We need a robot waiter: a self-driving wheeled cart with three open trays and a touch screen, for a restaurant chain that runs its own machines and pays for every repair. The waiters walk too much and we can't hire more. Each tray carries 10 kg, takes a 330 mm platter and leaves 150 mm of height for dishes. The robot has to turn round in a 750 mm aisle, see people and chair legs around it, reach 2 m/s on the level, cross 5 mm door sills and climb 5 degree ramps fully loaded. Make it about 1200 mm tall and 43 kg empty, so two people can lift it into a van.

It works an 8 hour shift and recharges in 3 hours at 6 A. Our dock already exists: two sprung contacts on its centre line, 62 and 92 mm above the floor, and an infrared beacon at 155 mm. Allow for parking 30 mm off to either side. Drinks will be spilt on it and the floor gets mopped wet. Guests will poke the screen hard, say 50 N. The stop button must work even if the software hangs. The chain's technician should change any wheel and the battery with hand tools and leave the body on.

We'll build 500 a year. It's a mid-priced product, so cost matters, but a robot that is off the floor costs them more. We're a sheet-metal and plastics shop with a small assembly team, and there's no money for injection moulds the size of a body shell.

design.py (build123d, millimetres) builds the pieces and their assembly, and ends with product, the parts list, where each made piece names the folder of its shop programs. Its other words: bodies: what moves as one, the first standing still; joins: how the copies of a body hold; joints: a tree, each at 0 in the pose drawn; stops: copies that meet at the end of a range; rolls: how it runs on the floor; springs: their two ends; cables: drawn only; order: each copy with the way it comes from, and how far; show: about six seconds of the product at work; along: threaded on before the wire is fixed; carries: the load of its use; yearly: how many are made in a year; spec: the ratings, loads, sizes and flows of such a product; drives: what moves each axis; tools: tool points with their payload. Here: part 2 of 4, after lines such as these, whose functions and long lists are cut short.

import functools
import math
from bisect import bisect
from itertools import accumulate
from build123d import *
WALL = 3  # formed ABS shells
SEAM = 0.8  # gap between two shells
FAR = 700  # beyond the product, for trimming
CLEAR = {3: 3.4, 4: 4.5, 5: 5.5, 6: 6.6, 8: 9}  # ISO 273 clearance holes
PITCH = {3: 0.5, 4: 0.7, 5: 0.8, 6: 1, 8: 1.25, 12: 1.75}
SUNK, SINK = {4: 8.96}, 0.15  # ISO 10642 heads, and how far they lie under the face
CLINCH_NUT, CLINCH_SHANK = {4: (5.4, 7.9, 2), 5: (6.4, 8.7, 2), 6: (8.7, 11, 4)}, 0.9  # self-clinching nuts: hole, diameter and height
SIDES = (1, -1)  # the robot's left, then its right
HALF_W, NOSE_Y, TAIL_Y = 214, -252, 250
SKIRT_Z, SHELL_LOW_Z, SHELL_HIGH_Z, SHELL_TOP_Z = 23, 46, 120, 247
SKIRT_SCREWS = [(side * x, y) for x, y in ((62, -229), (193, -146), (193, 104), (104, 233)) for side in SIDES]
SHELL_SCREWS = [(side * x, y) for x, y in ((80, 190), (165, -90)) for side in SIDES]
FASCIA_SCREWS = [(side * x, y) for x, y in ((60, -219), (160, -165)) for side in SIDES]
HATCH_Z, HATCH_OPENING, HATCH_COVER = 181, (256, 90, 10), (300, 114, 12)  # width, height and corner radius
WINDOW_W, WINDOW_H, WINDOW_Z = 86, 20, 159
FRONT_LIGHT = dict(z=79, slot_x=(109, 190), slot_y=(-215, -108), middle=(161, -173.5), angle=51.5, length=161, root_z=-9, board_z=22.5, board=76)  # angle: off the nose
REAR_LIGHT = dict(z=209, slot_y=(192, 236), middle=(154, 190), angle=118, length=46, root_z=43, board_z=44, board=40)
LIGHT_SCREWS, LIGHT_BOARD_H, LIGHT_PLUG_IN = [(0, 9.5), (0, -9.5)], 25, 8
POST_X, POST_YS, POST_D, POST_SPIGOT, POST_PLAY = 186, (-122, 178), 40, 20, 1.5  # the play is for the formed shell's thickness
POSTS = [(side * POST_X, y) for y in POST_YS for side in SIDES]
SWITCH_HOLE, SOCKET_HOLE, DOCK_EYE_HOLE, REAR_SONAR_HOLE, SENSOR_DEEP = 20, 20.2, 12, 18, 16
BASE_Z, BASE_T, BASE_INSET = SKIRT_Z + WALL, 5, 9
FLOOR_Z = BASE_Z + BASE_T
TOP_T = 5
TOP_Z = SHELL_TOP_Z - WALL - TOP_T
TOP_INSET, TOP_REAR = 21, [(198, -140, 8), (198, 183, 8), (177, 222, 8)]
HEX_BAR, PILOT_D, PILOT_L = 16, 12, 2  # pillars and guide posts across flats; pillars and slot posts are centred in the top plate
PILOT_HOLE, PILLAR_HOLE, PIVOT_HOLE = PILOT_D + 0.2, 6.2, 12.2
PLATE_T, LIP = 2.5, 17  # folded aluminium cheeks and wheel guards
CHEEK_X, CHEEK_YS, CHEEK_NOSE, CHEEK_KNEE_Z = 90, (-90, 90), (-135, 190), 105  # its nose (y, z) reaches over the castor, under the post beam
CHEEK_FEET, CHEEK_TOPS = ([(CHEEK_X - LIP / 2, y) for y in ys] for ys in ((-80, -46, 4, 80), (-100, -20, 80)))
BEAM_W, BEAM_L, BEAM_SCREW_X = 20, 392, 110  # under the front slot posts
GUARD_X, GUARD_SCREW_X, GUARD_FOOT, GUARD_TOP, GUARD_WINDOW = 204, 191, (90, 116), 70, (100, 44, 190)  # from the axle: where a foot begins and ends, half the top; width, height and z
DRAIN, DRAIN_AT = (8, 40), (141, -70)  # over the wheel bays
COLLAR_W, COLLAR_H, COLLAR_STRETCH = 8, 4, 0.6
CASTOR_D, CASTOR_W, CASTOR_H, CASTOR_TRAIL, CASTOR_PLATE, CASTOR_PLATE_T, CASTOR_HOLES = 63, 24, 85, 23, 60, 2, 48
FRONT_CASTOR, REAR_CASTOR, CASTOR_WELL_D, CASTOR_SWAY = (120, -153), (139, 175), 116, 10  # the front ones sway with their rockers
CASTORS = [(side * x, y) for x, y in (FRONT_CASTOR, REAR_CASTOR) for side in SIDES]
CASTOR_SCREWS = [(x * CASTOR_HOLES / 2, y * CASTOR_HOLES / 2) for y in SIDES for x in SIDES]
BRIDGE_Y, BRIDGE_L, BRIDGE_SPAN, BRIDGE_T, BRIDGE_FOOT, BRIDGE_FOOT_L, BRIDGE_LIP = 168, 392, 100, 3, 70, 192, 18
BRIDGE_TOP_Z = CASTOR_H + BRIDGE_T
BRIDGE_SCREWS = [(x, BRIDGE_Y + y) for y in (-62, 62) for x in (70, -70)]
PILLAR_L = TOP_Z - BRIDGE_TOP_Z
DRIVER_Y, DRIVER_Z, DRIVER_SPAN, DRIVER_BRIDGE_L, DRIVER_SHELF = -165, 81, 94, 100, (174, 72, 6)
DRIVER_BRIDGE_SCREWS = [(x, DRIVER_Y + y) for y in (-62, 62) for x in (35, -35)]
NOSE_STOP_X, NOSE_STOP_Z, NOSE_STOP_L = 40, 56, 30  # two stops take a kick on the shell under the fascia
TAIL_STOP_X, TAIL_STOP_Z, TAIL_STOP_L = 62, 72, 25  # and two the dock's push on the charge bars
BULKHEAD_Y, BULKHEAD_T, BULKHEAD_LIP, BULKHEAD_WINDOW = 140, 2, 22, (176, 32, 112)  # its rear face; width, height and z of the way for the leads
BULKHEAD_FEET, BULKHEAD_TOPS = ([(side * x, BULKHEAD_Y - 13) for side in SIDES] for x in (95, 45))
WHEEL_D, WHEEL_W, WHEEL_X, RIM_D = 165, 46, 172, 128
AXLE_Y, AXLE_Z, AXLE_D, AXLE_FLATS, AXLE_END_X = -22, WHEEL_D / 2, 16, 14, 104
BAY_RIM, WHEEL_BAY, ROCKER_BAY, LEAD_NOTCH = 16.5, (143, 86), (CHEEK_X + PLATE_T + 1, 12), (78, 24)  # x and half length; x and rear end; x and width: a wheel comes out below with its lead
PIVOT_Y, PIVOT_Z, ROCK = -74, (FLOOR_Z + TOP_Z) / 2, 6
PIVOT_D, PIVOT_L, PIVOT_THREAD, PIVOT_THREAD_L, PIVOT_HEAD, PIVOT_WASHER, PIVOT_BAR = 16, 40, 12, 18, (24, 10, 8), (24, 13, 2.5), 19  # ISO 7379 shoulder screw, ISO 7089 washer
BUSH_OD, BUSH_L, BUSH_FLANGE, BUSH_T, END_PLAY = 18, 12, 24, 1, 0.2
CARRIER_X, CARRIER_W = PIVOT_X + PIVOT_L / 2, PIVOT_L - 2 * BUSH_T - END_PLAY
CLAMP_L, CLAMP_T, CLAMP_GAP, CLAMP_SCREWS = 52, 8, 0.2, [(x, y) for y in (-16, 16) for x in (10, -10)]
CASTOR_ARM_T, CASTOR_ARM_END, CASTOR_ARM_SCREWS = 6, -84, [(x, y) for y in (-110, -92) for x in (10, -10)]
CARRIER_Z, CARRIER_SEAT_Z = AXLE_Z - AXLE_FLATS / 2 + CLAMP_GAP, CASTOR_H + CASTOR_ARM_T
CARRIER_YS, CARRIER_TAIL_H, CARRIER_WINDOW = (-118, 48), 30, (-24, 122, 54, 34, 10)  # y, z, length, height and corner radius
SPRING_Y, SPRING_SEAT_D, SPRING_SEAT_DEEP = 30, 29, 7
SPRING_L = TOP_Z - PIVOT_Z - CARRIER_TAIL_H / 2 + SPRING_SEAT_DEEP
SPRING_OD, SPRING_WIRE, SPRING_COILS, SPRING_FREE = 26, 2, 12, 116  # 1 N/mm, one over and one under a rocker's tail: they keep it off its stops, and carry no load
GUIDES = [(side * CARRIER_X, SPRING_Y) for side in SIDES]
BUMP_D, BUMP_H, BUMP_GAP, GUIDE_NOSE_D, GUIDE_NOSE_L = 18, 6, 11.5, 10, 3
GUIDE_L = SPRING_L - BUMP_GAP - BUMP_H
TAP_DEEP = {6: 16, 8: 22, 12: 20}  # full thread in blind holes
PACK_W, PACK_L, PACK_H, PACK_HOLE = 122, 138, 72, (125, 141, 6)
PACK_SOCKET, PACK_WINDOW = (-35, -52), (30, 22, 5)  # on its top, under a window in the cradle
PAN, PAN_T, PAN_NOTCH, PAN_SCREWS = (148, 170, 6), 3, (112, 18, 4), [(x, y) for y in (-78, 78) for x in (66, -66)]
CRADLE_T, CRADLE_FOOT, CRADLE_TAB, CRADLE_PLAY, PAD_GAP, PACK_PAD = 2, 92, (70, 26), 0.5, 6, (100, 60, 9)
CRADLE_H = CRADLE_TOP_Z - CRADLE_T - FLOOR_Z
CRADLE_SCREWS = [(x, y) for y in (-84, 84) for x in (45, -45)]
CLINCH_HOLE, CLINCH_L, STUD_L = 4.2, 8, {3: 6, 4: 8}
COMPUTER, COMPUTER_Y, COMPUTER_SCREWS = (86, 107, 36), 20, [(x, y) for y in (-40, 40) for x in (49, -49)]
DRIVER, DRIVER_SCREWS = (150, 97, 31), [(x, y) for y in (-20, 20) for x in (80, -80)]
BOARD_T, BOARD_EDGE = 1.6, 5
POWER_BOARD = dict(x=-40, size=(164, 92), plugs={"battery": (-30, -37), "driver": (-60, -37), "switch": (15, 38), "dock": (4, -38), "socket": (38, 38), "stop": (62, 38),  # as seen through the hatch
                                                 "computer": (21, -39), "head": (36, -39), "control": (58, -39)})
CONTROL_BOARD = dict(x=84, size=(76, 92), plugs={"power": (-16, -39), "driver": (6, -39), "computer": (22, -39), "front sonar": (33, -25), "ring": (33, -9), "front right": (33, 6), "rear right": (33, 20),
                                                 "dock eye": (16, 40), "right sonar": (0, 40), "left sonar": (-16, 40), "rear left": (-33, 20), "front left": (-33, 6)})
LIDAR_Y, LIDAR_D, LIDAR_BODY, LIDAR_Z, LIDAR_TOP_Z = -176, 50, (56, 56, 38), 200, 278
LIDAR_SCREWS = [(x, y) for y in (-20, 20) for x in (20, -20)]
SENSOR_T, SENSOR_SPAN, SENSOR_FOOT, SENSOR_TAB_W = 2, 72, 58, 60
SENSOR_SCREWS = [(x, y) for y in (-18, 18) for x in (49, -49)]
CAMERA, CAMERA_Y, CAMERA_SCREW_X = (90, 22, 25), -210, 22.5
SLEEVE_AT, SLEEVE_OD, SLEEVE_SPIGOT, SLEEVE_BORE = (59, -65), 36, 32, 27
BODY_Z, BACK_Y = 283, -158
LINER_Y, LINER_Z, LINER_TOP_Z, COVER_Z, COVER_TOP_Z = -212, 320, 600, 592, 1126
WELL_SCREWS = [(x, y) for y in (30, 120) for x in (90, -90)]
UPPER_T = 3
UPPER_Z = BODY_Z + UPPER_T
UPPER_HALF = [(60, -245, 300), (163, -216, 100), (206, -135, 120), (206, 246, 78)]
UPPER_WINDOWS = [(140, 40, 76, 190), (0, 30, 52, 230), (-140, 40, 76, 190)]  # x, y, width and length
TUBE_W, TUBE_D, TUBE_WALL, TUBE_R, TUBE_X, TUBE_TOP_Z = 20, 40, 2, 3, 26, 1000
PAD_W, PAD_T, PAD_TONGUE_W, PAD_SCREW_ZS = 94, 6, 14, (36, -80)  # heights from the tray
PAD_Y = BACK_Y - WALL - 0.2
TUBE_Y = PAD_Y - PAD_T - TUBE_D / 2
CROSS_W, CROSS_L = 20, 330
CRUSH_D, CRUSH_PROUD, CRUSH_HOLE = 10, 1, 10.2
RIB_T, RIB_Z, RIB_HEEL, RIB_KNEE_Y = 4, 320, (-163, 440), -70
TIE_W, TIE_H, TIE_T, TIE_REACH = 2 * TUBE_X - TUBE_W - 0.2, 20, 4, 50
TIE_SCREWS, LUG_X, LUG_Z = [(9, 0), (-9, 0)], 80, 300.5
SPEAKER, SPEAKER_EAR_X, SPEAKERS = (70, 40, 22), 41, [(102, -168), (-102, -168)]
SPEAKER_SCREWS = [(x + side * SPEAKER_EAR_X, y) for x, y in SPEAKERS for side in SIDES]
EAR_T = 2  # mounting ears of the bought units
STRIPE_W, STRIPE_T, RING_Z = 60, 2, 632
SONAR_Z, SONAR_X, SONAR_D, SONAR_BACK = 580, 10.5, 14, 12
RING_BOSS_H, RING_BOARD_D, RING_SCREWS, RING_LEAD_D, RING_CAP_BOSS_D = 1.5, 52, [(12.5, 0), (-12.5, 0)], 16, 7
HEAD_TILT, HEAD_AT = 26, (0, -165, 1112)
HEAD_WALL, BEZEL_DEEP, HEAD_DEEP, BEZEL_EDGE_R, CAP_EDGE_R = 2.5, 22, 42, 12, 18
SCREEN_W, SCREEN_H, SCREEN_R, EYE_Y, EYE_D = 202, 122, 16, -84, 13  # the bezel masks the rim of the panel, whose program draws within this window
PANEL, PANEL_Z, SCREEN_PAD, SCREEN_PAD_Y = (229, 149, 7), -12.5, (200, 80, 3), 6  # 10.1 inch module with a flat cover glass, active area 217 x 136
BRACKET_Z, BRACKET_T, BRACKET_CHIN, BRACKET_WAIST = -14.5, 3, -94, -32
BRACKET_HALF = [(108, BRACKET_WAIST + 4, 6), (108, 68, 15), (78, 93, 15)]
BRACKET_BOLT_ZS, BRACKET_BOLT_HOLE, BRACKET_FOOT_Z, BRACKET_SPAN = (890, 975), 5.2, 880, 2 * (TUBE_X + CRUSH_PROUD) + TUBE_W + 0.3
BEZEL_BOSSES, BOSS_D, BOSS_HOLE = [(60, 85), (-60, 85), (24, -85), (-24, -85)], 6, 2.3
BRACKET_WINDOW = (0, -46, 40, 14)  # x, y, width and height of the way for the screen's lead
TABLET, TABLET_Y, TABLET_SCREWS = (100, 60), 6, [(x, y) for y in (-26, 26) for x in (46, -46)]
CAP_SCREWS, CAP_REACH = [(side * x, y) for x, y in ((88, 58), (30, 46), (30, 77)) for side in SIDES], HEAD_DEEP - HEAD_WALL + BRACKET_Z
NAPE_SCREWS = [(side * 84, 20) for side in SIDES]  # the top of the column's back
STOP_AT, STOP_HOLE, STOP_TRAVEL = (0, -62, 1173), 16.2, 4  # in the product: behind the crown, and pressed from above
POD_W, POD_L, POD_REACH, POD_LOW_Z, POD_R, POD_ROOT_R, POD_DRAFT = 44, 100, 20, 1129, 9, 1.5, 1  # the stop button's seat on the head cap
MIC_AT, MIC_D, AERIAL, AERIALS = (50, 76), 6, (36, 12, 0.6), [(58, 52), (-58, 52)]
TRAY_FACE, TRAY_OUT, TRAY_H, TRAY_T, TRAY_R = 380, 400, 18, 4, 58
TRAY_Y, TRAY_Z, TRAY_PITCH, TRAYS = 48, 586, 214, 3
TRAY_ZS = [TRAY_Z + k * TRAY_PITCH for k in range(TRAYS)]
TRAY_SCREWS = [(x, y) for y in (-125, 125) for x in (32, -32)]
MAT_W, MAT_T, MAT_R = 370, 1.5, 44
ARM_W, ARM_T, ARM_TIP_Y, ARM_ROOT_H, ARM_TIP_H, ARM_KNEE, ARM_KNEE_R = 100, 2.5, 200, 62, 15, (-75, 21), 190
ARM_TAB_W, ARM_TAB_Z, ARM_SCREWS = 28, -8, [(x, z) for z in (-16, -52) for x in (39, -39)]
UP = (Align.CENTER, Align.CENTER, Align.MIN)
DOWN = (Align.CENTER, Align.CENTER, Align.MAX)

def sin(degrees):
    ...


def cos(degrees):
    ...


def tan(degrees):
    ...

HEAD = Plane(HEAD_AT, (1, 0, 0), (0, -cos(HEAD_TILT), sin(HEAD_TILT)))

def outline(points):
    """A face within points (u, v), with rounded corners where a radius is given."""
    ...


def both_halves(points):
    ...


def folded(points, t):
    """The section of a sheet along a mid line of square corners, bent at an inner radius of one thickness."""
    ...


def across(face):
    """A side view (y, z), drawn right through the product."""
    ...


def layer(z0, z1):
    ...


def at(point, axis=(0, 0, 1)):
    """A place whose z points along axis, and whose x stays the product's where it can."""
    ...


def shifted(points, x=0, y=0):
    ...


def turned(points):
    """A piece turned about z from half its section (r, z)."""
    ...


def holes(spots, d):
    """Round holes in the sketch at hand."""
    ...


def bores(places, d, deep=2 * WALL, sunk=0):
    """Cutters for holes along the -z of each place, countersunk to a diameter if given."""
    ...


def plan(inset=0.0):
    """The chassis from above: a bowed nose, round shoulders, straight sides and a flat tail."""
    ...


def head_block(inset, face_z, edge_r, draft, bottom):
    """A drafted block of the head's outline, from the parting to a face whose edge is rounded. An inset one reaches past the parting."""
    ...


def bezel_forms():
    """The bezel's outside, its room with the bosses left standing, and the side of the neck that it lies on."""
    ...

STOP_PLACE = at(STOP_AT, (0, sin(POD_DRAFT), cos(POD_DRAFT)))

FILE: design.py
CAP_HOLES = [(STOP_PLACE, STOP_HOLE), *((at(HEAD.from_local_coords((x, y, -HEAD_DEEP)), -HEAD.z_dir), d) for (x, y), d in [(MIC_AT, MIC_D + 0.1), *((screw, CLEAR[3]) for screw in CAP_SCREWS)])]


def pod(inset):
    """The stop button's seat: a closed box that runs level out of the cap's back"""
    high, grow = STOP_AT[2] - POD_REACH * tan(POD_DRAFT), POD_L * tan(POD_DRAFT) - inset / cos(POD_DRAFT)
    with BuildPart() as box:
        with BuildSketch(Plane.XZ.offset(POD_L - STOP_AT[1] - POD_REACH)):
            with Locations((0, (high + POD_LOW_Z) / 2)):
                RectangleRounded(POD_W + 2 * grow, high - POD_LOW_Z + 2 * grow, POD_R + grow)
        extrude(amount=inset - POD_L, taper=POD_DRAFT)
        fillet(box.edges().group_by(Axis.Y)[-1], POD_R - 2 - inset)
        add(HEAD.location * layer(-FAR, 12 - HEAD_DEEP), mode=Mode.INTERSECT)
    return box.part


def cap_forms():
    """The same for the cap on the head's back, as it stands in the product."""
    forms = []
    for inset in (0, HEAD_WALL):
        back, seat = head_block(inset, -HEAD_DEEP, CAP_EDGE_R, 4, 0), HEAD.to_local_coords(pod(inset))
        with BuildPart() as form:
            add([back, seat])
            fillet(new_edges(back, seat, combined=form.part), POD_ROOT_R + inset)  # round the pod's root, at an even wall
        forms.append(HEAD.from_local_coords(form.part))
    return *forms, layer(COVER_TOP_Z + SEAM, 2 * FAR)


def head_shell(outside, room, side):
    with BuildPart() as shell:
        add(outside)
        add(room, mode=Mode.SUBTRACT)
        add(side, mode=Mode.INTERSECT)
    return shell.part


def make_head_bezel():
    return head_shell(*bezel_forms())


def make_head_cap():
    with BuildPart() as cap:
        add(head_shell(*cap_forms()))
        add([bores([place], d)[0] for place, d in CAP_HOLES], mode=Mode.SUBTRACT)
    return cap.part


def make_head_bracket():
    half, rear = BRACKET_SPAN / 2, BRACKET_Z - BRACKET_T
    side_view = lambda y, z: tuple(HEAD.to_local_coords(Vector(0, y, z)))[1:]
    front, back, knee = TUBE_Y - 13, TUBE_Y + 16, rear - BRACKET_T
    shin = (front - HEAD_AT[1] + knee * cos(HEAD_TILT)) / sin(HEAD_TILT)
    leg = [(BRACKET_CHIN, 0), (BRACKET_CHIN, knee - 1), (shin, knee - 1, 10), (*side_view(front, BRACKET_FOOT_Z), 5), (*side_view(back, BRACKET_FOOT_Z), 5),
           (*side_view(back, TRAY_ZS[-1] + 5), 20), (BRACKET_WAIST, knee - 10, 3), (BRACKET_WAIST, 0)]
    with BuildPart() as bracket:
        with BuildSketch(Plane.XZ):  # two legs, folded back to straddle the uprights
            add(folded([(half + BRACKET_T / 2, -120), (half + BRACKET_T / 2, BRACKET_Z - BRACKET_T / 2), (-half - BRACKET_T / 2, BRACKET_Z - BRACKET_T / 2), (-half - BRACKET_T / 2, -120)], BRACKET_T))
        extrude(amount=250)
        add(across(outline(leg)), mode=Mode.INTERSECT)
        with BuildSketch(Plane.XY.offset(rear)):  # the plate that presses the screen into the bezel
            add(outline(both_halves([(half - BRACKET_T, BRACKET_WAIST), (half - BRACKET_T, BRACKET_WAIST + 4), *BRACKET_HALF])))
        extrude(amount=BRACKET_T)
        with BuildSketch(Plane.XY.offset(rear)):
            with Locations(*BEZEL_BOSSES):
                Circle(CLEAR[3] / 2)
            with Locations(*shifted(TABLET_SCREWS, y=TABLET_Y), *CAP_SCREWS, *NAPE_SCREWS):
                Circle(CLINCH_HOLE / 2)
            with Locations(BRACKET_WINDOW[:2]):
                SlotOverall(*BRACKET_WINDOW[2:])
            with Locations((0, EYE_Y)):
                Circle(9 / 2)
        extrude(amount=BRACKET_T, mode=Mode.SUBTRACT)
        with BuildSketch(Plane.YZ):
            with Locations(*[side_view(TUBE_Y, z) for z in BRACKET_BOLT_ZS]):
                Circle(BRACKET_BOLT_HOLE / 2)
        extrude(amount=BRACKET_SPAN, both=True, mode=Mode.SUBTRACT)
    return bracket.part


def make_screen_pad():
    with BuildPart() as pad:  # drawn free; the bracket squeezes it by a third
        with BuildSketch():
            RectangleRounded(*SCREEN_PAD[:2], 5)
            RectangleRounded(SCREEN_PAD[0] - 16, SCREEN_PAD[1] - 16, 3, mode=Mode.SUBTRACT)
        extrude(amount=SCREEN_PAD[2])
    return pad.part


# ---------------------------------------------------------------- trays

def tray_body(inset=0.0, past=0.0):
    flare = (TRAY_OUT - TRAY_FACE - 2 * TRAY_T) / 2 / (TRAY_H - TRAY_T)
    half = lambda z: TRAY_OUT / 2 - (TRAY_H - z) * flare - inset * math.hypot(1, flare)
    with BuildPart() as dish:
        for z in (inset, TRAY_H + past):
            with BuildSketch(Plane.XY.offset(z)):
                RectangleRounded(2 * half(z), 2 * half(z), TRAY_R + half(z) - TRAY_OUT / 2)
        loft(ruled=True)
        fillet(dish.edges().group_by(Axis.Z)[0], 2 * TRAY_T - inset)
    return dish.part


def make_tray():
    with BuildPart() as tray:
        add(tray_body())
        add(tray_body(TRAY_T, 2), mode=Mode.SUBTRACT)
        add(bores([at((x, y, TRAY_T)) for x, y in TRAY_SCREWS], CLEAR[4], sunk=SUNK[4]), mode=Mode.SUBTRACT)
    return tray.part


def make_tray_mat():
    with BuildPart() as mat:
        with BuildSketch():
            RectangleRounded(MAT_W, MAT_W, MAT_R)
        extrude(amount=MAT_T)
    return mat.part


def make_tray_arm():
    x, root = (ARM_W - ARM_T) / 2, PAD_Y + 2 * ARM_T
    with BuildPart() as arm:
        with BuildSketch(Plane.XZ):  # a channel, open below
            add(folded([(x, -ARM_ROOT_H), (x, -ARM_T / 2), (-x, -ARM_T / 2), (-x, -ARM_ROOT_H)], ARM_T))
        extrude(amount=ARM_TIP_Y, both=True)
        add(across(outline([(root, 1), (root, -ARM_ROOT_H), (root + 4, -ARM_ROOT_H), (ARM_KNEE[0], -ARM_KNEE[1], ARM_KNEE_R), (ARM_TIP_Y, -ARM_TIP_H, 2), (ARM_TIP_Y, 1)])), mode=Mode.INTERSECT)
        with BuildSketch(Plane.XY.offset(-ARM_ROOT_H)):  # tabs, folded in from the flanges
            for side in SIDES:
                add(folded([(side * x, root + 1), (side * x, PAD_Y + ARM_T / 2), (side * (ARM_W / 2 - ARM_TAB_W), PAD_Y + ARM_T / 2)], ARM_T))
        extrude(amount=ARM_ROOT_H + ARM_TAB_Z)
        add(bores([at((x, PAD_Y + ARM_T, z), (0, 1, 0)) for x, z in ARM_SCREWS], CLEAR[6]), mode=Mode.SUBTRACT)
        add(bores([at((x, y, 0)) for x, y in shifted(TRAY_SCREWS, y=TRAY_Y)], CLINCH_NUT[4][0]), mode=Mode.SUBTRACT)
    return arm.part


# ---------------------------------------------------------------- chassis frame and suspension

def both_sides(spots):
    return [(side * x, y) for side in SIDES for x, y in spots]


def board_screws(board):
    """The corners of a main board."""
    return [(x * (board["size"][0] / 2 - BOARD_EDGE), y * (board["size"][1] / 2 - BOARD_EDGE)) for y in SIDES for x in SIDES]


GUARD_FEET, GUARD_TOPS = ([(GUARD_SCREW_X, side * y) for side in SIDES] for y in (sum(GUARD_FOOT) / 2, GUARD_TOP - 15))  # from the axle
BEAM_SCREWS = both_sides([(BEAM_SCREW_X, POST_YS[0])])
BOARDS = Plane((0, BULKHEAD_Y - BULKHEAD_T + CLINCH_L, HATCH_Z), (-1, 0, 0), (0, 1, 0)).location  # they stand on the bulkhead, square to the hatch
BOARD_SCREWS = [screw for board in (POWER_BOARD, CONTROL_BOARD) for screw in shifted(board_screws(board), x=board["x"])]


def wheel_bay():
    """The left-hand opening in the base plate: for the front castor, the rocker, the wheel and its lead."""
    with BuildSketch(mode=Mode.PRIVATE) as bay:
        with Locations(FRONT_CASTOR):
            SlotCenterToCenter(2 * CASTOR_SWAY, CASTOR_WELL_D, rotation=90)
        add(outline([(ROCKER_BAY[0], FRONT_CASTOR[1]), (WHEEL_BAY[0] + 10, FRONT_CASTOR[1]), (WHEEL_BAY[0] + 10, ROCKER_BAY[1]), (*ROCKER_BAY, 4)]))
        with Locations((WHEEL_BAY[0], AXLE_Y)):
            RectangleRounded(HALF_W - BAY_RIM - WHEEL_BAY[0], 2 * WHEEL_BAY[1], 6, align=(Align.MIN, Align.CENTER))
        with Locations((LEAD_NOTCH[0], AXLE_Y)):
            RectangleRounded(CARRIER_W, LEAD_NOTCH[1], 8, align=(Align.MIN, Align.CENTER))
        add(plan(BAY_RIM - 0.5), mode=Mode.INTERSECT)
    return bay.sketch


def make_base_plate():
    with BuildPart() as plate:
        with BuildSketch():
            add(plan(BASE_INSET))
            add([wheel_bay(), wheel_bay().mirror(Plane.YZ)], mode=Mode.SUBTRACT)
            RectangleRounded(*PACK_HOLE, mode=Mode.SUBTRACT)
            holes(CASTORS[2:], CASTOR_WELL_D)
            holes(GUIDES, CLEAR[6])
            holes(both_sides(CHEEK_FEET), CLEAR[5])
            holes(BRIDGE_SCREWS + DRIVER_BRIDGE_SCREWS + CRADLE_SCREWS + PAN_SCREWS + both_sides(shifted(GUARD_FEET, y=AXLE_Y)), 5)
            holes(SKIRT_SCREWS, 4)
        extrude(amount=BASE_T)
    return plate.part


def make_belly_pan():
    """The battery stands on it, and comes out below."""
    with BuildPart() as pan:
        with BuildSketch():
            RectangleRounded(*PAN)
            with GridLocations(0, PAN[1], 1, 2):  # clear of the cradle's screws
                RectangleRounded(*PAN_NOTCH, mode=Mode.SUBTRACT)
            holes(PAN_SCREWS, CLEAR[5])
        extrude(amount=PAN_T)
    return pan.part


def hat(span, height, foot, t):
    """A hat section: z = 0 under its feet, span between its legs, height under its crown."""
    half = [(foot, t / 2), ((span + t) / 2, t / 2), ((span + t) / 2, height + t / 2)]
    return folded(both_halves(half), t)


NOSE_STOPS = [at((side * NOSE_STOP_X, DRIVER_Y - DRIVER_SPAN / 2 - BRIDGE_T, NOSE_STOP_Z), (0, -1, 0)) for side in SIDES]
TAIL_STOPS = [at((side * TAIL_STOP_X, BRIDGE_Y + BRIDGE_SPAN / 2 + BRIDGE_T, TAIL_STOP_Z), (0, 1, 0)) for side in SIDES]


def punch(z, *groups):
    """Holes up through the sheet whose underside lies at z: each group is their places and their diameter."""
    return [cutter for spots, d in groups for cutter in bores([at((x, y, z), (0, 0, -1)) for x, y in spots], d)]


def make_castor_bridge():
    """Carries the rear castors, the pillars and the bulkhead."""
    lip = CASTOR_H - BRIDGE_LIP
    with BuildPart() as bridge:
        with BuildSketch(Plane.YZ):
            with Locations((BRIDGE_Y, FLOOR_Z)):
                add(hat(BRIDGE_SPAN, CASTOR_H - FLOOR_Z, BRIDGE_FOOT, BRIDGE_T))
        extrude(amount=BRIDGE_L / 2, both=True)
        with BuildSketch(Plane.XZ):  # over the castors only a lip is left of each leg
            add(outline(both_halves([(BRIDGE_FOOT_L / 2, 0), (BRIDGE_FOOT_L / 2, FLOOR_Z + 3 * BRIDGE_T, 3), (BRIDGE_FOOT_L / 2 + 26, lip, 10), (HALF_W, lip), (HALF_W, TOP_Z)])))
        extrude(amount=FAR, both=True, mode=Mode.INTERSECT)
        add(punch(FLOOR_Z, (BRIDGE_SCREWS, CLEAR[5])) + bores(TAIL_STOPS, 3), mode=Mode.SUBTRACT)
        add(punch(CASTOR_H, (both_sides(shifted(CASTOR_SCREWS, *REAR_CASTOR)), CLINCH_NUT[6][0]), (BULKHEAD_FEET, CLEAR[5]), (POSTS[2:], PILLAR_HOLE)), mode=Mode.SUBTRACT)
    return bridge.part


def make_driver_bridge():
    """Holds the motor driver over the front castors' swing."""
    crown = DRIVER_Z - BRIDGE_T
    with BuildPart() as bridge:
        with BuildSketch(Plane.YZ):
            with Locations((DRIVER_Y, FLOOR_Z)):
                add(hat(DRIVER_SPAN, crown - FLOOR_Z, BRIDGE_FOOT, BRIDGE_T))
        extrude(amount=DRIVER_BRIDGE_L / 2, both=True)
        with BuildSketch(Plane.XY.offset(crown)):
            with Locations((0, DRIVER_Y)):
                RectangleRounded(*DRIVER_SHELF)
        extrude(amount=BRIDGE_T)
        add(punch(FLOOR_Z, (DRIVER_BRIDGE_SCREWS, CLEAR[5])) + punch(crown, (shifted(DRIVER_SCREWS, y=DRIVER_Y), CLINCH_NUT[4][0])) + bores(NOSE_STOPS, 3), mode=Mode.SUBTRACT)
    return bridge.part


def channel(inner, lip, low, t):
    """An upright sheet under the top plate, with both lips folded to one side: its section, from the web's inner face."""
    return folded([(inner - lip, low + t / 2), (inner + t / 2, low + t / 2), (inner + t / 2, TOP_Z - t / 2), (inner - lip, TOP_Z - t / 2)], t)


def make_left_cheek():
    """Carries the rocker's pivot and the post beam, and parts the wheel bay from the battery and the computer."""
    front, rear = CHEEK_YS
    notch_y, notch_z = POST_YS[0] + BEAM_W / 2 + 1, TOP_Z - BEAM_W
    with BuildPart() as cheek:
        with BuildSketch(Plane.XZ):
            add(channel(CHEEK_X, LIP, FLOOR_Z, PLATE_T))
        extrude(amount=HALF_W, both=True)
        add(across(outline([(front, 0), (rear, 0), (rear, FAR), (notch_y, FAR), (notch_y, notch_z, 1), (CHEEK_NOSE[0], notch_z, 2), (*CHEEK_NOSE, 10), (front, CHEEK_KNEE_Z, 20)])), mode=Mode.INTERSECT)
        add(across(outline([(AXLE_Y + y, *rest) for y, *rest in both_halves([(LEAD_NOTCH[1] / 2, 0), (LEAD_NOTCH[1] / 2, AXLE_Z + 20, 8)])])), mode=Mode.SUBTRACT)  # for the motor's lead
        add(bores([at((CHEEK_X, PIVOT_Y, PIVOT_Z), (-1, 0, 0))], PIVOT_HOLE), mode=Mode.SUBTRACT)
        add(punch(FLOOR_Z, (CHEEK_FEET, CLINCH_NUT[5][0])) + punch(TOP_Z - PLATE_T, (CHEEK_TOPS, CLINCH_NUT[5][0])), mode=Mode.SUBTRACT)
    return cheek.part


def make_right_cheek():
    with BuildPart() as cheek:
        add(mirror(make_left_cheek(), Plane.YZ, mode=Mode.PRIVATE))
    return cheek.part


def make_wheel_guard():
    """Stands between a tyre and the skirt, and takes a kick on the side; y is from the axle."""
    with BuildPart() as guard:
        with BuildSketch(Plane.XZ):
            add(channel(GUARD_X, LIP + 4, FLOOR_Z, PLATE_T))
        extrude(amount=HALF_W, both=True)
        add(across(outline(both_halves([(GUARD_FOOT[1], 0), (GUARD_FOOT[1], AXLE_Z, 30), (GUARD_TOP, TOP_Z - 20, 20), (GUARD_TOP, FAR)]))), mode=Mode.INTERSECT)
        add(across(outline(both_halves([(GUARD_FOOT[0], 0), (GUARD_FOOT[0], FLOOR_Z + 15, 4)]))), mode=Mode.SUBTRACT)
        with BuildSketch(Plane.YZ.offset(GUARD_X)):
            with Locations((0, GUARD_WINDOW[2])):
                RectangleRounded(*GUARD_WINDOW[:2], 15)
        extrude(amount=PLATE_T, mode=Mode.SUBTRACT)
        add(punch(FLOOR_Z, (GUARD_FEET, CLEAR[5])) + punch(TOP_Z - PLATE_T, (GUARD_TOPS, CLINCH_NUT[4][0])), mode=Mode.SUBTRACT)
    return guard.part


def make_bulkhead():
    """Carries the two main boards, and keeps the tyres' spray from them."""
    width, height, z = BULKHEAD_WINDOW
    with BuildPart() as wall:
        with BuildSketch(Plane.YZ):
            add(channel(BULKHEAD_Y - BULKHEAD_T, BULKHEAD_LIP - BULKHEAD_T, BRIDGE_TOP_Z, BULKHEAD_T))
        extrude(amount=BRIDGE_L / 2, both=True)
        with BuildSketch(Plane.XZ.offset(-BULKHEAD_Y)):
            with Locations((0, z)):
                RectangleRounded(width, height, 8)
        extrude(amount=BULKHEAD_T, mode=Mode.SUBTRACT)
        add(bores([BOARDS * Pos(x, y, BULKHEAD_T - CLINCH_L) for x, y in BOARD_SCREWS], CLINCH_HOLE), mode=Mode.SUBTRACT)
        add(punch(BRIDGE_TOP_Z, (BULKHEAD_FEET, CLINCH_NUT[5][0])) + punch(TOP_Z - BULKHEAD_T, (BULKHEAD_TOPS, CLINCH_NUT[5][0])), mode=Mode.SUBTRACT)
    return wall.part


BEAM_HOLES = [(at((side * x, 0, BEAM_W / 2)), d) for x, d in ((POST_X, 8), (BEAM_SCREW_X, 5)) for side in SIDES]  # tapped through


def make_post_beam():
    with BuildPart() as beam:
        Box(BEAM_L, BEAM_W, BEAM_W)
        add([bores([place], d, BEAM_W)[0] for place, d in BEAM_HOLES], mode=Mode.SUBTRACT)
    return beam.part


def tapped_end(d, z, way):
    """Half the section (r, z) of a blind thread in the end of a round piece, from the axis to its mouth."""
    core, deep = (d - PITCH[d]) / 2, TAP_DEEP[d]
    drilled = deep + 4 * PITCH[d]
    return [(0, z + way * (drilled + core / tan(59))), (core, z + way * drilled), (core, z + way * deep), (d / 2, z + way * deep), (d / 2, z)]


def from_hexagon(flats, length, foot, top):
    """Turned from hexagon bar, whose corners are broken at both ends. foot, top: half the section (r, z) of each end, from the axis outward."""
    r = flats / 2
    with BuildPart() as piece:
        add(turned([*foot, (r - 0.5, 0), (r + 2, 2.5), (r + 2, length - 2.5), (r - 0.5, length), *top[::-1]]))
        with BuildSketch():
            RegularPolygon(r, 6, major_radius=False)
        extrude(amount=FAR, mode=Mode.INTERSECT)
    return piece.part


def spigot(d, z, length):
    return [(d / 2 - 0.5, z + length), (d / 2, z + length - 0.5), (d / 2, z)]


def make_pillar():
    return from_hexagon(HEX_BAR, PILLAR_L, tapped_end(6, 0, 1), tapped_end(8, PILLAR_L + PILOT_L, -1) + spigot(PILOT_D, PILLAR_L, PILOT_L))


def make_guide_post():
    """Stands in a spring, and carries the rubber stop on its nose."""
    return from_hexagon(HEX_BAR, GUIDE_L, tapped_end(6, 0, 1), [(0, GUIDE_L + GUIDE_NOSE_L), *spigot(GUIDE_NOSE_D, GUIDE_L, GUIDE_NOSE_L)])


def make_pivot_bar():
    """The shoulder screws clamp the cheeks to its ends."""
    return from_hexagon(PIVOT_BAR, 2 * CHEEK_X, tapped_end(PIVOT_THREAD, 0, 1), tapped_end(PIVOT_THREAD, 2 * CHEEK_X, -1))


def ring(outer, inner, height):
    with BuildPart() as piece:
        with BuildSketch():
            Circle(outer / 2)
            Circle(inner / 2, mode=Mode.SUBTRACT)
        extrude(amount=height)
    return piece.part


def make_bump_ring():
    return ring(BUMP_D, GUIDE_NOSE_D - 0.8, BUMP_H)  # stretched over the post's nose


def collar(d):
    """Stretched round what passes the top plate; it keeps a spill out of the hole."""
    return ring(d + 2 * COLLAR_W, d - COLLAR_STRETCH, COLLAR_H)


def make_lidar_collar():
    return collar(LIDAR_D)


def make_sleeve_collar():
    return collar(SLEEVE_OD)


def make_spring():
    return ring(SPRING_OD, SPRING_OD - 2 * SPRING_WIRE, SPRING_L)

def carrier_side():
    """The rocker from the side (y, z): the castor arm's seat, the axle's block and the tail between the springs."""
    (nose, tail), low, high, block = CARRIER_YS, PIVOT_Z - CARRIER_TAIL_H / 2, PIVOT_Z + CARRIER_TAIL_H / 2, CLAMP_L / 2
    return outline([(nose, CARRIER_SEAT_Z, 1), (CASTOR_ARM_END + 14, CARRIER_SEAT_Z, 20), (AXLE_Y - block - 2, CARRIER_Z, 2), (AXLE_Y + block, CARRIER_Z, 2), (AXLE_Y + block, low, 10),
                    (tail, low, 2), (tail, high, 2), (PIVOT_Y - 11, high, 20), (nose, CARRIER_SEAT_Z + 22, 5)])


def carrier_window():
    y, z, *size = CARRIER_WINDOW
    with BuildSketch(mode=Mode.PRIVATE) as window:
        with Locations((y, z)):
            RectangleRounded(*size)
    return window.sketch.face()


def make_axle_carrier():
    half, deep = (AXLE_D + 0.1) / 2, AXLE_FLATS - CLAMP_GAP
    with BuildPart() as carrier:
        with BuildSketch(Plane.YZ):
            add(carrier_side())
            add(carrier_window(), mode=Mode.SUBTRACT)
            holes([(PIVOT_Y, PIVOT_Z)], BUSH_OD)  # H7
            with Locations((AXLE_Y, CARRIER_Z)):  # the axle's slot, with a lead-in
                add(outline(both_halves([(half + 2, -1), (half, 1), (half, deep)])), mode=Mode.SUBTRACT)
        extrude(amount=CARRIER_W / 2, both=True)
        chamfer(carrier.edges().filter_by(lambda e: e.geom_type == GeomType.CIRCLE and e.is_closed), BUSH_T)
        with Locations(*[(x, AXLE_Y + y, CARRIER_Z) for x, y in CLAMP_SCREWS], *[(x, y, CARRIER_SEAT_Z) for x, y in CASTOR_ARM_SCREWS]):
            add(turned([*tapped_end(6, 0, 1), (0, 0)]), mode=Mode.SUBTRACT)
        with Locations(*[(0, SPRING_Y, PIVOT_Z + way * CARRIER_TAIL_H / 2) for way in SIDES]):
            Cylinder(SPRING_SEAT_D / 2, 2 * SPRING_SEAT_DEEP, mode=Mode.SUBTRACT)
    return carrier.part


def make_castor_arm():
    """The left-hand one, from its carrier's middle; the other is turned over."""
    (x, y), half, shank = (FRONT_CASTOR[0] - CARRIER_X, FRONT_CASTOR[1]), CASTOR_PLATE / 2, CARRIER_W / 2
    with BuildPart() as arm:
        with BuildSketch():
            add(outline([(x - half, y - half, 5), (x + half, y - half, 5), (x + half, y + half, 5), (shank, y + half + 16, 10), (shank, CASTOR_ARM_END, 3),
                         (-shank, CASTOR_ARM_END, 3), (-shank, y + half + 8, 10), (x - half, y + half, 5)]))
            holes(shifted(CASTOR_SCREWS, x, y), 6)
            holes(CASTOR_ARM_SCREWS, CLEAR[6])
        extrude(amount=CASTOR_ARM_T / 2, both=True)
    return arm.part


def make_axle_clamp():
    with BuildPart() as clamp:
        with BuildSketch():
            RectangleRounded(CARRIER_W, CLAMP_L, 4)
            holes(CLAMP_SCREWS, CLEAR[6])
        extrude(amount=CLAMP_T)
    return clamp.part


def make_battery_cradle():
    height, half = CRADLE_H, PACK_W / 2 + CRADLE_PLAY
    with BuildPart() as cradle:
        with BuildSketch(Plane.YZ):
            add(hat(PACK_L + 2 * CRADLE_PLAY, height, CRADLE_FOOT, CRADLE_T))
        extrude(amount=half - 2 * CRADLE_T, both=True)
        with BuildSketch(Plane.XZ):  # a tab at each side keeps the pack from sliding
            add(folded(both_halves([(half + CRADLE_T / 2, height - CRADLE_TAB[1]), (half + CRADLE_T / 2, height + CRADLE_T / 2)]), CRADLE_T))
        extrude(amount=CRADLE_TAB[0] / 2, both=True)
        add(bores([at((x, y, CRADLE_T)) for x, y in CRADLE_SCREWS], CLEAR[5]), mode=Mode.SUBTRACT)
        add(bores([at((x, y, height + CRADLE_T)) for x, y in shifted(COMPUTER_SCREWS, y=COMPUTER_Y)], CLINCH_HOLE), mode=Mode.SUBTRACT)
        with BuildSketch(Plane.XY.offset(height)):  # the pack's plug passes, and follows it down
            with Locations(PACK_SOCKET):
                RectangleRounded(*PACK_WINDOW)
        extrude(amount=CRADLE_T, mode=Mode.SUBTRACT)
    return cradle.part


def make_pack_pad():
    with BuildPart() as pad:  # drawn free; the cradle squeezes it by a third
        with BuildSketch():
            RectangleRounded(*PACK_PAD[:2], 5)
        extrude(amount=PACK_PAD[2])
    return pad.part


def make_sensor_bracket():
    """Hangs under the top plate, about the lidar's axis; the lidar stands at z = 0."""
    height, face_y, camera_z = TOP_Z - LIDAR_Z, CAMERA_Y - LIDAR_Y, WINDOW_Z - LIDAR_Z
    with BuildPart() as bracket:
        with BuildSketch(Plane((0, 0, height), (-1, 0, 0), (0, -1, 0))):
            add(hat(SENSOR_SPAN, height, SENSOR_FOOT, SENSOR_T))
        extrude(amount=LIDAR_BODY[1] / 2, both=True)
        with BuildSketch(Plane.YZ):  # the tab for the depth camera
            add(folded([(0, -SENSOR_T / 2), (face_y + SENSOR_T / 2, -SENSOR_T / 2), (face_y + SENSOR_T / 2, camera_z - 10)], SENSOR_T))
        extrude(amount=SENSOR_TAB_W / 2, both=True)
        add(bores([at((x, y, height)) for x, y in SENSOR_SCREWS], CLEAR[4]), mode=Mode.SUBTRACT)
        add(bores([at((x, y, 0)) for x, y in LIDAR_SCREWS] + [at((side * CAMERA_SCREW_X, face_y, camera_z), (0, -1, 0)) for side in SIDES], CLEAR[3]), mode=Mode.SUBTRACT)
    return bracket.part


GUARD_TOP_SCREWS = [at((x, y, TOP_Z + TOP_T)) for x, y in both_sides(shifted(GUARD_TOPS, y=AXLE_Y))]  # sunk, under the shell


def make_top_plate():
    """The roof over the electrics: what runs onto it drains through the wheel bays."""
    with BuildPart() as plate:
        with BuildSketch():
            add(plan(TOP_INSET))
            Rectangle(FAR, FAR, align=(Align.CENTER, Align.MIN), mode=Mode.SUBTRACT)
            add(outline(both_halves(TOP_REAR)))
            holes(POSTS, PILOT_HOLE)
            holes(GUIDES, CLEAR[6])
            holes(both_sides(CHEEK_TOPS) + BULKHEAD_TOPS + BEAM_SCREWS, CLEAR[5])
            holes([(0, LIDAR_Y)], LIDAR_D + 4)
            holes([SLEEVE_AT], SLEEVE_SPIGOT + 0.3)
            holes(SHELL_SCREWS + FASCIA_SCREWS + shifted(SENSOR_SCREWS, y=LIDAR_Y), 4)
            with Locations(*both_sides([DRAIN_AT])):
                SlotOverall(DRAIN[1], DRAIN[0], rotation=90, mode=Mode.SUBTRACT)
        extrude(amount=TOP_T)
        add(bores([Pos(0, 0, -TOP_Z) * place for place in GUARD_TOP_SCREWS], CLEAR[4], sunk=SUNK[4]), mode=Mode.SUBTRACT)
    return plate.part


def make_slot_post():
    """Its spigot stands on the top plate, with a pilot in it; the shell lies free under its shoulder."""
    r, foot, pilot, bore, top = POST_D / 2, POST_SPIGOT / 2, PILOT_D / 2, CLEAR[8] / 2, BODY_Z - SHELL_TOP_Z
    return turned([(bore, -WALL - PILOT_L), (pilot - 0.5, -WALL - PILOT_L), (pilot, 0.5 - WALL - PILOT_L), (pilot, -WALL), (foot - 0.5, -WALL), (foot, 0.5 - WALL), (foot, POST_PLAY),
                   (r - 0.5, POST_PLAY), (r, POST_PLAY + 0.5), (r, top - 0.5), (r - 0.5, top), (bore, top)])


def make_loom_sleeve():
    r, neck, bore, top = SLEEVE_OD / 2, SLEEVE_SPIGOT / 2, SLEEVE_BORE / 2, BODY_Z - TOP_Z - TOP_T
    return turned([(bore, -UPPER_T), (neck - 0.5, -UPPER_T), (neck, 0.5 - UPPER_T), (neck, 0), (r, 0), (r, top), (neck, top), (neck, top + UPPER_T - 0.5), (neck - 0.5, top + UPPER_T), (bore, top + UPPER_T)])


# ---------------------------------------------------------------- welded column frame

def make_upper_plate():
    with BuildPart() as plate:
        with BuildSketch():
            add(outline(both_halves(UPPER_HALF)))
            holes(POSTS, CLEAR[8])
            holes([SLEEVE_AT], SLEEVE_SPIGOT + 0.3)
            holes(WELL_SCREWS, 4)
            holes(SPEAKER_SCREWS, 3)
            with Locations(*SPEAKERS):
                with GridLocations(8, 0, 7, 1):
                    SlotOverall(SPEAKER[1] - 12, 4, rotation=90, mode=Mode.SUBTRACT)
            for x, y, *size in UPPER_WINDOWS:
                with Locations((x, y)):
                    RectangleRounded(*size, 20, mode=Mode.SUBTRACT)
        extrude(amount=UPPER_T)
    return plate.part


def box_tube(width, deep, length):
    with BuildPart() as tube:
        with BuildSketch():
            RectangleRounded(width, deep, TUBE_R)
            RectangleRounded(width - 2 * TUBE_WALL, deep - 2 * TUBE_WALL, TUBE_R - TUBE_WALL, mode=Mode.SUBTRACT)
        extrude(amount=length)
    return tube.part


def make_cross_tube():
    return box_tube(CROSS_W, CROSS_W, CROSS_L)


UPRIGHT_HOLES = [at((TUBE_W / 2, 0, z - UPPER_Z), (1, 0, 0)) for z in BRACKET_BOLT_ZS]


def make_upright():
    with BuildPart() as upright:
        add(box_tube(TUBE_W, TUBE_D, TUBE_TOP_Z - UPPER_Z))
        add(bores(UPRIGHT_HOLES, CRUSH_HOLE, TUBE_W), mode=Mode.SUBTRACT)
    return upright.part


def make_crush_sleeve():
    """Takes a screw of the head, and is tapped after welding. Its end stands proud, clear of the paint, and leads the bracket's leg in."""
    return turned([(5 / 2, 0), (CRUSH_D / 2, 0), (CRUSH_D / 2, TUBE_W), (CRUSH_D / 2 - CRUSH_PROUD, TUBE_W + CRUSH_PROUD), (5 / 2, TUBE_W + CRUSH_PROUD)])


def make_rib():
    """From the side: x runs back along the robot, y up."""
    toe, tail, notch = TUBE_Y - 10, POST_YS[1] - CROSS_W / 2, CROSS_W + 0.2
    with BuildPart() as rib:
        with BuildSketch():
            add(outline([(toe, UPPER_Z), (tail, UPPER_Z), (tail, UPPER_Z + CROSS_W), (tail - 60, RIB_Z, 60), (RIB_KNEE_Y, RIB_Z, 60), (*RIB_HEEL, 8), (toe, RIB_HEEL[1], 8)]))
            with Locations((POST_YS[0], UPPER_Z)):
                RectangleRounded(notch, 2 * notch, 2, mode=Mode.SUBTRACT)
        extrude(amount=RIB_T)
    return rib.part


def make_arm_pad():
    """From behind: y is the height from the tray's underside. Its tongues take the back cover's screws."""
    high, low = (z + math.copysign(PAD_TONGUE_W / 2, z) for z in PAD_SCREW_ZS)
    tongue = PAD_TONGUE_W / 2
    with BuildPart() as pad:
        with BuildSketch():
            add(outline(both_halves([(tongue, low, 4), (tongue, -ARM_ROOT_H, 3), (PAD_W / 2, -ARM_ROOT_H, 4), (PAD_W / 2, 0, 4), (tongue, 0, 3), (tongue, high, 4)])))
            holes(ARM_SCREWS, 6)
            holes([(0, z) for z in PAD_SCREW_ZS], 4)
        extrude(amount=PAD_T)
    return pad.part


def make_tie():
    """Between the uprights it takes a former's two screws, on the upper plate a standoff."""
    with BuildPart() as tie:
        with BuildSketch():
            Rectangle(TIE_W, TIE_H)
            Circle(3 / 2, mode=Mode.SUBTRACT)
            holes(TIE_SCREWS, CLEAR[4])
        extrude(amount=TIE_T)
    return tie.part


# ---------------------------------------------------------------- circuit boards

def bare_board(size, screws, d):
    with BuildPart() as board:
        with BuildSketch():
            RectangleRounded(*size, 3)
            holes(screws, d)
        extrude(amount=BOARD_T)
    return board.part


def make_power_board():
    return bare_board(POWER_BOARD["size"], board_screws(POWER_BOARD), 3.2)


def make_control_board():
    return bare_board(CONTROL_BOARD["size"], board_screws(CONTROL_BOARD), 3.2)


def make_front_light_board():
    return bare_board((FRONT_LIGHT["board"], LIGHT_BOARD_H), LIGHT_SCREWS, 2.4)


def make_rear_light_board():
    return bare_board((REAR_LIGHT["board"], LIGHT_BOARD_H), LIGHT_SCREWS, 2.4)


def make_ring_board():
    with BuildPart() as board:
        with BuildSketch():
            Circle(RING_BOARD_D / 2)
            holes(RING_SCREWS, 3.2)
        extrude(amount=BOARD_T)
    return board.part


# ---------------------------------------------------------------- bought: hub motor; z runs outward along the axle

HUB_R, HUB_BORE_R, HUB_HALF, GAP_R, CORE_R, STACK, SLOTS, POLES = RIM_D / 2, 57, 20, 53.5, 34, 24, 27, 30
BEARING_BORE, BEARING_OD, BEARING_W, BEARING_ZS, LEAD_BORE = 17, 35, 10, (-20, 7), 9  # 6003-2RS


def make_motor_axle():
    end, shoulder = AXLE_END_X - WHEEL_X, CARRIER_X + CARRIER_W / 2 - WHEEL_X
    with BuildPart() as axle:
        add(turned([(0, -4), (LEAD_BORE / 2, -4), (LEAD_BORE / 2, end), (AXLE_D / 2 - 1, end), (AXLE_D / 2, end + 1), (AXLE_D / 2, -WHEEL_W / 2 - 2), (BEARING_BORE / 2, -WHEEL_W / 2 - 1), (BEARING_BORE / 2, BEARING_ZS[0] + BEARING_W),
                    (10.5, BEARING_ZS[0] + BEARING_W), (10.5, BEARING_ZS[1]), (BEARING_BORE / 2, BEARING_ZS[1]), (BEARING_BORE / 2, BEARING_ZS[1] + BEARING_W - 0.5), (0, BEARING_ZS[1] + BEARING_W - 0.5)]))
        with Locations(*[(0, side * (AXLE_FLATS / 2 + 2), end) for side in SIDES]):
            Box(AXLE_D, 4, shoulder - end, align=UP, mode=Mode.SUBTRACT)
        with Locations((AXLE_D / 2, 0, -7)):  # the leads come out to the windings
            Box(AXLE_D, 6, 5, mode=Mode.SUBTRACT)
    return axle.part


def make_motor_stator():
    with BuildPart() as stator:
        with BuildSketch():
            Circle(GAP_R)
            Circle(CORE_R, mode=Mode.SUBTRACT)
            with PolarLocations(GAP_R - 6, SLOTS):
                Rectangle(14, 2.5, mode=Mode.SUBTRACT)
        extrude(amount=STACK / 2, both=True)
        with BuildSketch():
            Circle(CORE_R + 1)
            Circle(10.5, mode=Mode.SUBTRACT)
        extrude(amount=3, both=True)
        with PolarLocations(GAP_R - 8, SLOTS, 180 / SLOTS):  # the coils' ends
            Box(11, 6.5, STACK + 8)
    return stator.part


def make_motor_encoder():
    with BuildPart() as encoder:
        with Locations((0, 0, 3)):
            add(ring(62, 44, BOARD_T))
        with Locations((0, 0, 3 + BOARD_T)):
            with PolarLocations(27, 4, 0, 120):  # three Hall sensors and the reading head
                Box(5, 5, 3, align=UP)
    return encoder.part


def make_motor_magnets():
    with BuildPart() as magnets:
        with Locations((0, 0, -STACK / 2)):
            add(ring(2 * HUB_BORE_R, 2 * GAP_R + 1, STACK))
        with PolarLocations(GAP_R, POLES):
            Box(5, 0.8, STACK, mode=Mode.SUBTRACT)
    return magnets.part


def make_motor_hub():
    seat, floor = BEARING_OD / 2, BEARING_ZS[1] + BEARING_W
    return turned([(0, floor + 1), (seat - 3, floor + 1), (seat - 3, floor), (seat, floor), (seat, BEARING_ZS[1]), (seat + 3, BEARING_ZS[1]), (seat + 4, floor + 1), (HUB_BORE_R, floor + 1), (HUB_BORE_R, -HUB_HALF),
                   (HUB_R, -HUB_HALF), (HUB_R, HUB_HALF + 1, 2), (30, HUB_HALF + 1), (24, WHEEL_W / 2), (0, WHEEL_W / 2)])


def make_motor_cover():
    seat, face = BEARING_OD / 2, -WHEEL_W / 2
    with BuildPart() as cover:
        add(turned([(BEARING_BORE / 2 + 0.3, face), (HUB_R, face), (HUB_R, -HUB_HALF), (HUB_BORE_R, -HUB_HALF), (HUB_BORE_R, 2 - HUB_HALF), (HUB_BORE_R - 3, 2 - HUB_HALF), (HUB_BORE_R - 4, -HUB_HALF), (seat + 4, -HUB_HALF),
                    (seat + 3, BEARING_ZS[0] + BEARING_W), (seat, BEARING_ZS[0] + BEARING_W), (seat, BEARING_ZS[0]), (seat - 3, BEARING_ZS[0]), (seat - 3, BEARING_ZS[0] - 1), (BEARING_BORE / 2 + 0.3, BEARING_ZS[0] - 1)]))
        with Locations((0, 0, face)):
            with PolarLocations(HUB_R - 3.5, 6):  # its screws' heads
                Cylinder(2.75, 2, align=DOWN)
    return cover.part


def make_motor_tyre():
    r, half = WHEEL_D / 2, WHEEL_W / 2
    groove = [(r, 6), (r - 1.5, 6), (r - 1.5, 8.5), (r, 8.5)]
    side = [*groove, (r, half, 11), (HUB_R + 3, half), (HUB_R, HUB_HALF - 1)]
    return turned([*side, *((p[0], -p[1], *p[2:]) for p in side[::-1])])


def make_bearing_inner():
    return ring(22.8, BEARING_BORE, BEARING_W)


def make_bearing_outer():
    return ring(BEARING_OD, 22.9, BEARING_W)


def make_bush():
    r, bore, flange = BUSH_OD / 2, PIVOT_D / 2, BUSH_FLANGE / 2
    return turned([(bore, BUSH_T, 0.9), (flange, BUSH_T), (flange, 0), (r, 0), (r, BUSH_T - BUSH_L + 0.6), (r - 0.2, BUSH_T - BUSH_L), (bore, BUSH_T - BUSH_L)])


# ---------------------------------------------------------------- bought: castor; z = 0 on its plate, the wheel trails at -x

RACE_D, RACE_H, FORK_W, CASTOR_AXLE = 40, 8, 29, 6
CASTOR_HUB = Location((-CASTOR_TRAIL, 0, CASTOR_D / 2 - CASTOR_H), (90, 0, 0))


def make_castor_plate():
    crown = -CASTOR_PLATE_T - RACE_H - CASTOR_PLATE_T
    with BuildPart() as plate:
        with BuildSketch():
            RectangleRounded(CASTOR_PLATE, CASTOR_PLATE, 5)
            holes(CASTOR_SCREWS, 6.2)
        extrude(amount=-CASTOR_PLATE_T)
        add(turned([(0, -1), (14, -1), (14, -CASTOR_PLATE_T), (18, -5.8), (4, -5.8), (4, crown - 0.2), (5.8, crown - 0.2), (3.6, crown - 2), (0, crown - 2)]))  # upper race and king pin
    return plate.part


def make_castor_fork():
    top, t = -CASTOR_PLATE_T - RACE_H, CASTOR_PLATE_T
    with BuildPart() as fork:
        with BuildSketch(Plane.YZ):
            add(folded(both_halves([((FORK_W + t) / 2, -CASTOR_H), ((FORK_W + t) / 2, top - t / 2)]), t))
        extrude(amount=CASTOR_D, both=True)
        with BuildSketch(Plane.XZ):
            add(outline([(-RACE_D / 2, top), (RACE_D / 2, top), (RACE_D / 2, top - RACE_H), (-CASTOR_TRAIL - 12, CASTOR_HUB.position.Z - 19, 8)]))
        extrude(amount=CASTOR_D, both=True, mode=Mode.INTERSECT)
        with Locations((0, 0, top)):  # lower race
            Cone(RACE_D / 2, 18, RACE_H / 2, align=UP)
            Cylinder(4.1, 2 * RACE_H, mode=Mode.SUBTRACT)
        with Locations(CASTOR_HUB):
            Cylinder(CASTOR_AXLE / 2, FORK_W + 2 * t)
            with Locations(*[(0, 0, side * (FORK_W / 2 + t + 1)) for side in SIDES]):  # the axle is riveted
                Cylinder(5, 2)
    return fork.part


def make_castor_wheel():
    r, half, hub = CASTOR_D / 2, CASTOR_W / 2, FORK_W / 2 - 0.2
    side = [(r, half, 6), (r - 7, half), (r - 8, 4), (7.4, 4), (7.4, hub), (CASTOR_AXLE / 2 + 0.1, hub)]
    return turned([*side, *((p[0], -p[1], *p[2:]) for p in side[::-1])])


# ---------------------------------------------------------------- bought: supply, computers and sensors

SOCKET_H = 4  # sockets stand so far out of their units
DRIVER_SOCKETS, DRIVER_SOCKET_Y = {"left": 62, "right": -62, "supply": 30, "control": -30}, 38  # x on its top
COMPUTER_SOCKETS = {"supply": (19, 1), "control": (-25, 1), "lidar": (-12, -1), "camera": (6, -1), "head": (24, -1)}  # x, and the end that it is on
TABLET_SOCKETS = {"supply": (47, -14), "network": (47, -4), "left speaker": (47, 6), "right speaker": (-47, 6), "screen": (0, -27), "camera": (-20, -27),
                  "microphone": (34, 27), "left aerial": (12, 27), "right aerial": (-12, 27)}
TABLET_SOCKET, CAMERA_SOCKET_X = (6, 6, 5), SENSOR_TAB_W / 2 + 7


def socket(spot, axis, size=(12, 8)):
    """A keyed socket on the unit at hand."""
    with Locations(at(spot, axis)):
        Box(*size, SOCKET_H, align=UP)


def ears(spots, d, width):
    """The mounting plate under a unit."""
    with BuildPart() as plate:
        with BuildSketch():
            RectangleRounded(2 * max(x for x, _ in spots) + 10, width, 3)
            holes(spots, d)
        extrude(amount=EAR_T)
    return plate.part


def make_battery():
    with BuildPart() as pack:
        Box(PACK_W, PACK_L, PACK_H, align=UP)
        fillet(pack.edges().filter_by(Axis.Z), 9)
        socket((*PACK_SOCKET, PACK_H), (0, 0, 1), (16, 8))
    return pack.part


def make_motor_driver():
    with BuildPart() as driver:
        Box(*DRIVER, align=UP)
        with Locations((0, DRIVER_SOCKET_Y - DRIVER[1] / 2 - 10, DRIVER[2])):
            with GridLocations(10, 0, 14, 1):
                Box(5, DRIVER[1], 5, align=DOWN, mode=Mode.SUBTRACT)
        add(ears(DRIVER_SCREWS, CLEAR[4], 60))
        for x in DRIVER_SOCKETS.values():
            socket((x, DRIVER_SOCKET_Y, DRIVER[2]), (0, 0, 1), (20, 12))
    return driver.part


def make_computer():
    with BuildPart() as computer:
        Box(*COMPUTER, align=UP)
        with Locations((0, 0, COMPUTER[2])):
            with GridLocations(7, 0, 11, 1):
                Box(4.5, COMPUTER[1], 10, align=DOWN, mode=Mode.SUBTRACT)
        add(ears(COMPUTER_SCREWS, CLEAR[3], COMPUTER[1] - 10))
        for x, end in COMPUTER_SOCKETS.values():
            socket((x, end * COMPUTER[1] / 2, COMPUTER[2] / 2), (0, end, 0))
    return computer.part


def make_lidar():
    with BuildPart() as lidar:
        Box(*LIDAR_BODY, align=UP)
        fillet(lidar.edges().filter_by(Axis.Z), 6)
        r, top, scan = LIDAR_D / 2, LIDAR_TOP_Z - LIDAR_Z, (SHELL_TOP_Z + BODY_Z) / 2 - LIDAR_Z
        add(turned([(0, LIDAR_BODY[2]), (r, LIDAR_BODY[2]), (r, scan - 8), (r - 1, scan - 7), (r - 2.5, scan + 7), (r - 1.5, scan + 8), (r - 1.5, top, 2), (0, top)]))
        with Locations(*LIDAR_SCREWS):
            Cylinder(3 / 2, 6, align=UP, mode=Mode.SUBTRACT)
        socket((0, LIDAR_BODY[1] / 2, 12), (0, 1, 0))
    return lidar.part


def make_depth_camera():
    """Its back lies on z = 0."""
    with BuildPart() as camera:
        with BuildSketch():
            SlotOverall(CAMERA[0], CAMERA[2])
        extrude(amount=CAMERA[1])
        with Locations(*[(x, 0, CAMERA[1]) for x in (-25, -8, 8, 25)]):
            Cylinder(4, 0.6, mode=Mode.SUBTRACT)
        with GridLocations(2 * CAMERA_SCREW_X, 0, 2, 1):
            Cylinder(3 / 2, 6, align=UP, mode=Mode.SUBTRACT)
        socket((CAMERA_SOCKET_X, 0, 0), (0, 0, -1), (6, 10))
    return camera.part


def make_speaker():
    with BuildPart() as speaker:
        Box(*SPEAKER, align=UP)
        fillet(speaker.edges().filter_by(Axis.Z), 4)
        add(ears([(side * SPEAKER_EAR_X, 0) for side in SIDES], CLEAR[3], 12))
        with BuildSketch():  # the cone lies sunk in its box
            SlotOverall(SPEAKER[0] - 12, SPEAKER[1] - 10)
        extrude(amount=4, taper=45, mode=Mode.SUBTRACT)
        socket((0, 0, SPEAKER[2]), (0, 0, 1), (6, 5))
    return speaker.part


def make_front_sonar():
    """Its two faces lie flush with the stripe, whose underside is z = 0."""
    with BuildPart() as sonar:
        with Locations((0, 0, -SONAR_BACK)):
            Box(2 * SONAR_X + SONAR_D + 3, SONAR_D + 4, SONAR_BACK - 5, align=UP)
            with GridLocations(2 * SONAR_X, 0, 2, 1):
                Cylinder(SONAR_D / 2, SONAR_BACK + STRIPE_T, align=UP)
        chamfer(sonar.edges().group_by(Axis.Z)[-1], 0.6)
        socket((0, 0, -SONAR_BACK), (0, 0, -1), (8, 5))
    return sonar.part


def panel_sensor(d, deep):
    """In a soft sleeve, whose barb snaps behind the cover."""
    r = d / 2
    return turned([(0, 1.5), (r + 2, 1.5, 1), (r + 2, 0), (r, 0), (r, -WALL), (r + 0.6, -WALL), (r - 0.2, -WALL - 6), (r - 0.2, 1 - deep), (r - 1, -deep), (0, -deep)])


def make_rear_sonar():
    return panel_sensor(REAR_SONAR_HOLE, SENSOR_DEEP)


def make_dock_eye():
    return panel_sensor(DOCK_EYE_HOLE, SENSOR_DEEP)


def make_switch_body():
    r = SWITCH_HOLE / 2 - 0.15
    with BuildPart() as body:
        add(turned([(0, -14), (r, -14), (r, 0), (11.5, 0), (11.5, 2, 1), (0, 2)]))
        with BuildSketch(Plane.XZ):  # sprung wings that snap behind the panel
            add(outline(both_halves([(r, -WALL - 0.05), (r + 0.65, -WALL - 0.15), (r - 0.3, -13)])))
        extrude(amount=2.5, both=True)
        with Locations((r - 1.4, 0, -2), (1.4 - r, 0, -2)):
            Box(0.8, 7, 10, align=DOWN, mode=Mode.SUBTRACT)
        Sphere(7.5, mode=Mode.SUBTRACT)
        with Locations((0, 3.5, -14), (0, -3.5, -14)):
            Box(4.8, 0.8, 8, align=DOWN)
    return body.part


def make_switch_rocker():
    with BuildPart() as rocker:
        Sphere(7.3)
        with BuildSketch(Plane.YZ):
            add(outline([(-9, 2), (0, 2), (9, 5.2), (9, 9), (-9, 9)]))
        extrude(amount=9, both=True, mode=Mode.SUBTRACT)
    return rocker.part


def make_charge_socket():
    """GX20: the panel's back lies on its flange, at z = 0."""
    with BuildPart() as shell:
        add(turned([(0, -8.5), (10, -8.5), (10, -2.5), (12, -2.5), (12, 0), (10, 0), (10, 12.6), (9.6, 13), (8.5, 13), (8.5, 1), (0, 1)]))
        with Locations((5.5, 0, -13.5), (-5.5, 0, -13.5)):
            Cylinder(1.25, 24.5, align=UP)
    return shell.part


def hexagon(flats, bore, height):
    with BuildPart() as nut:
        with BuildSketch():
            RegularPolygon(flats / 2, 6, major_radius=False)
            Circle(bore / 2, mode=Mode.SUBTRACT)
        extrude(amount=height)
    return nut.part


def make_socket_nut():
    return hexagon(23, 20, 2)
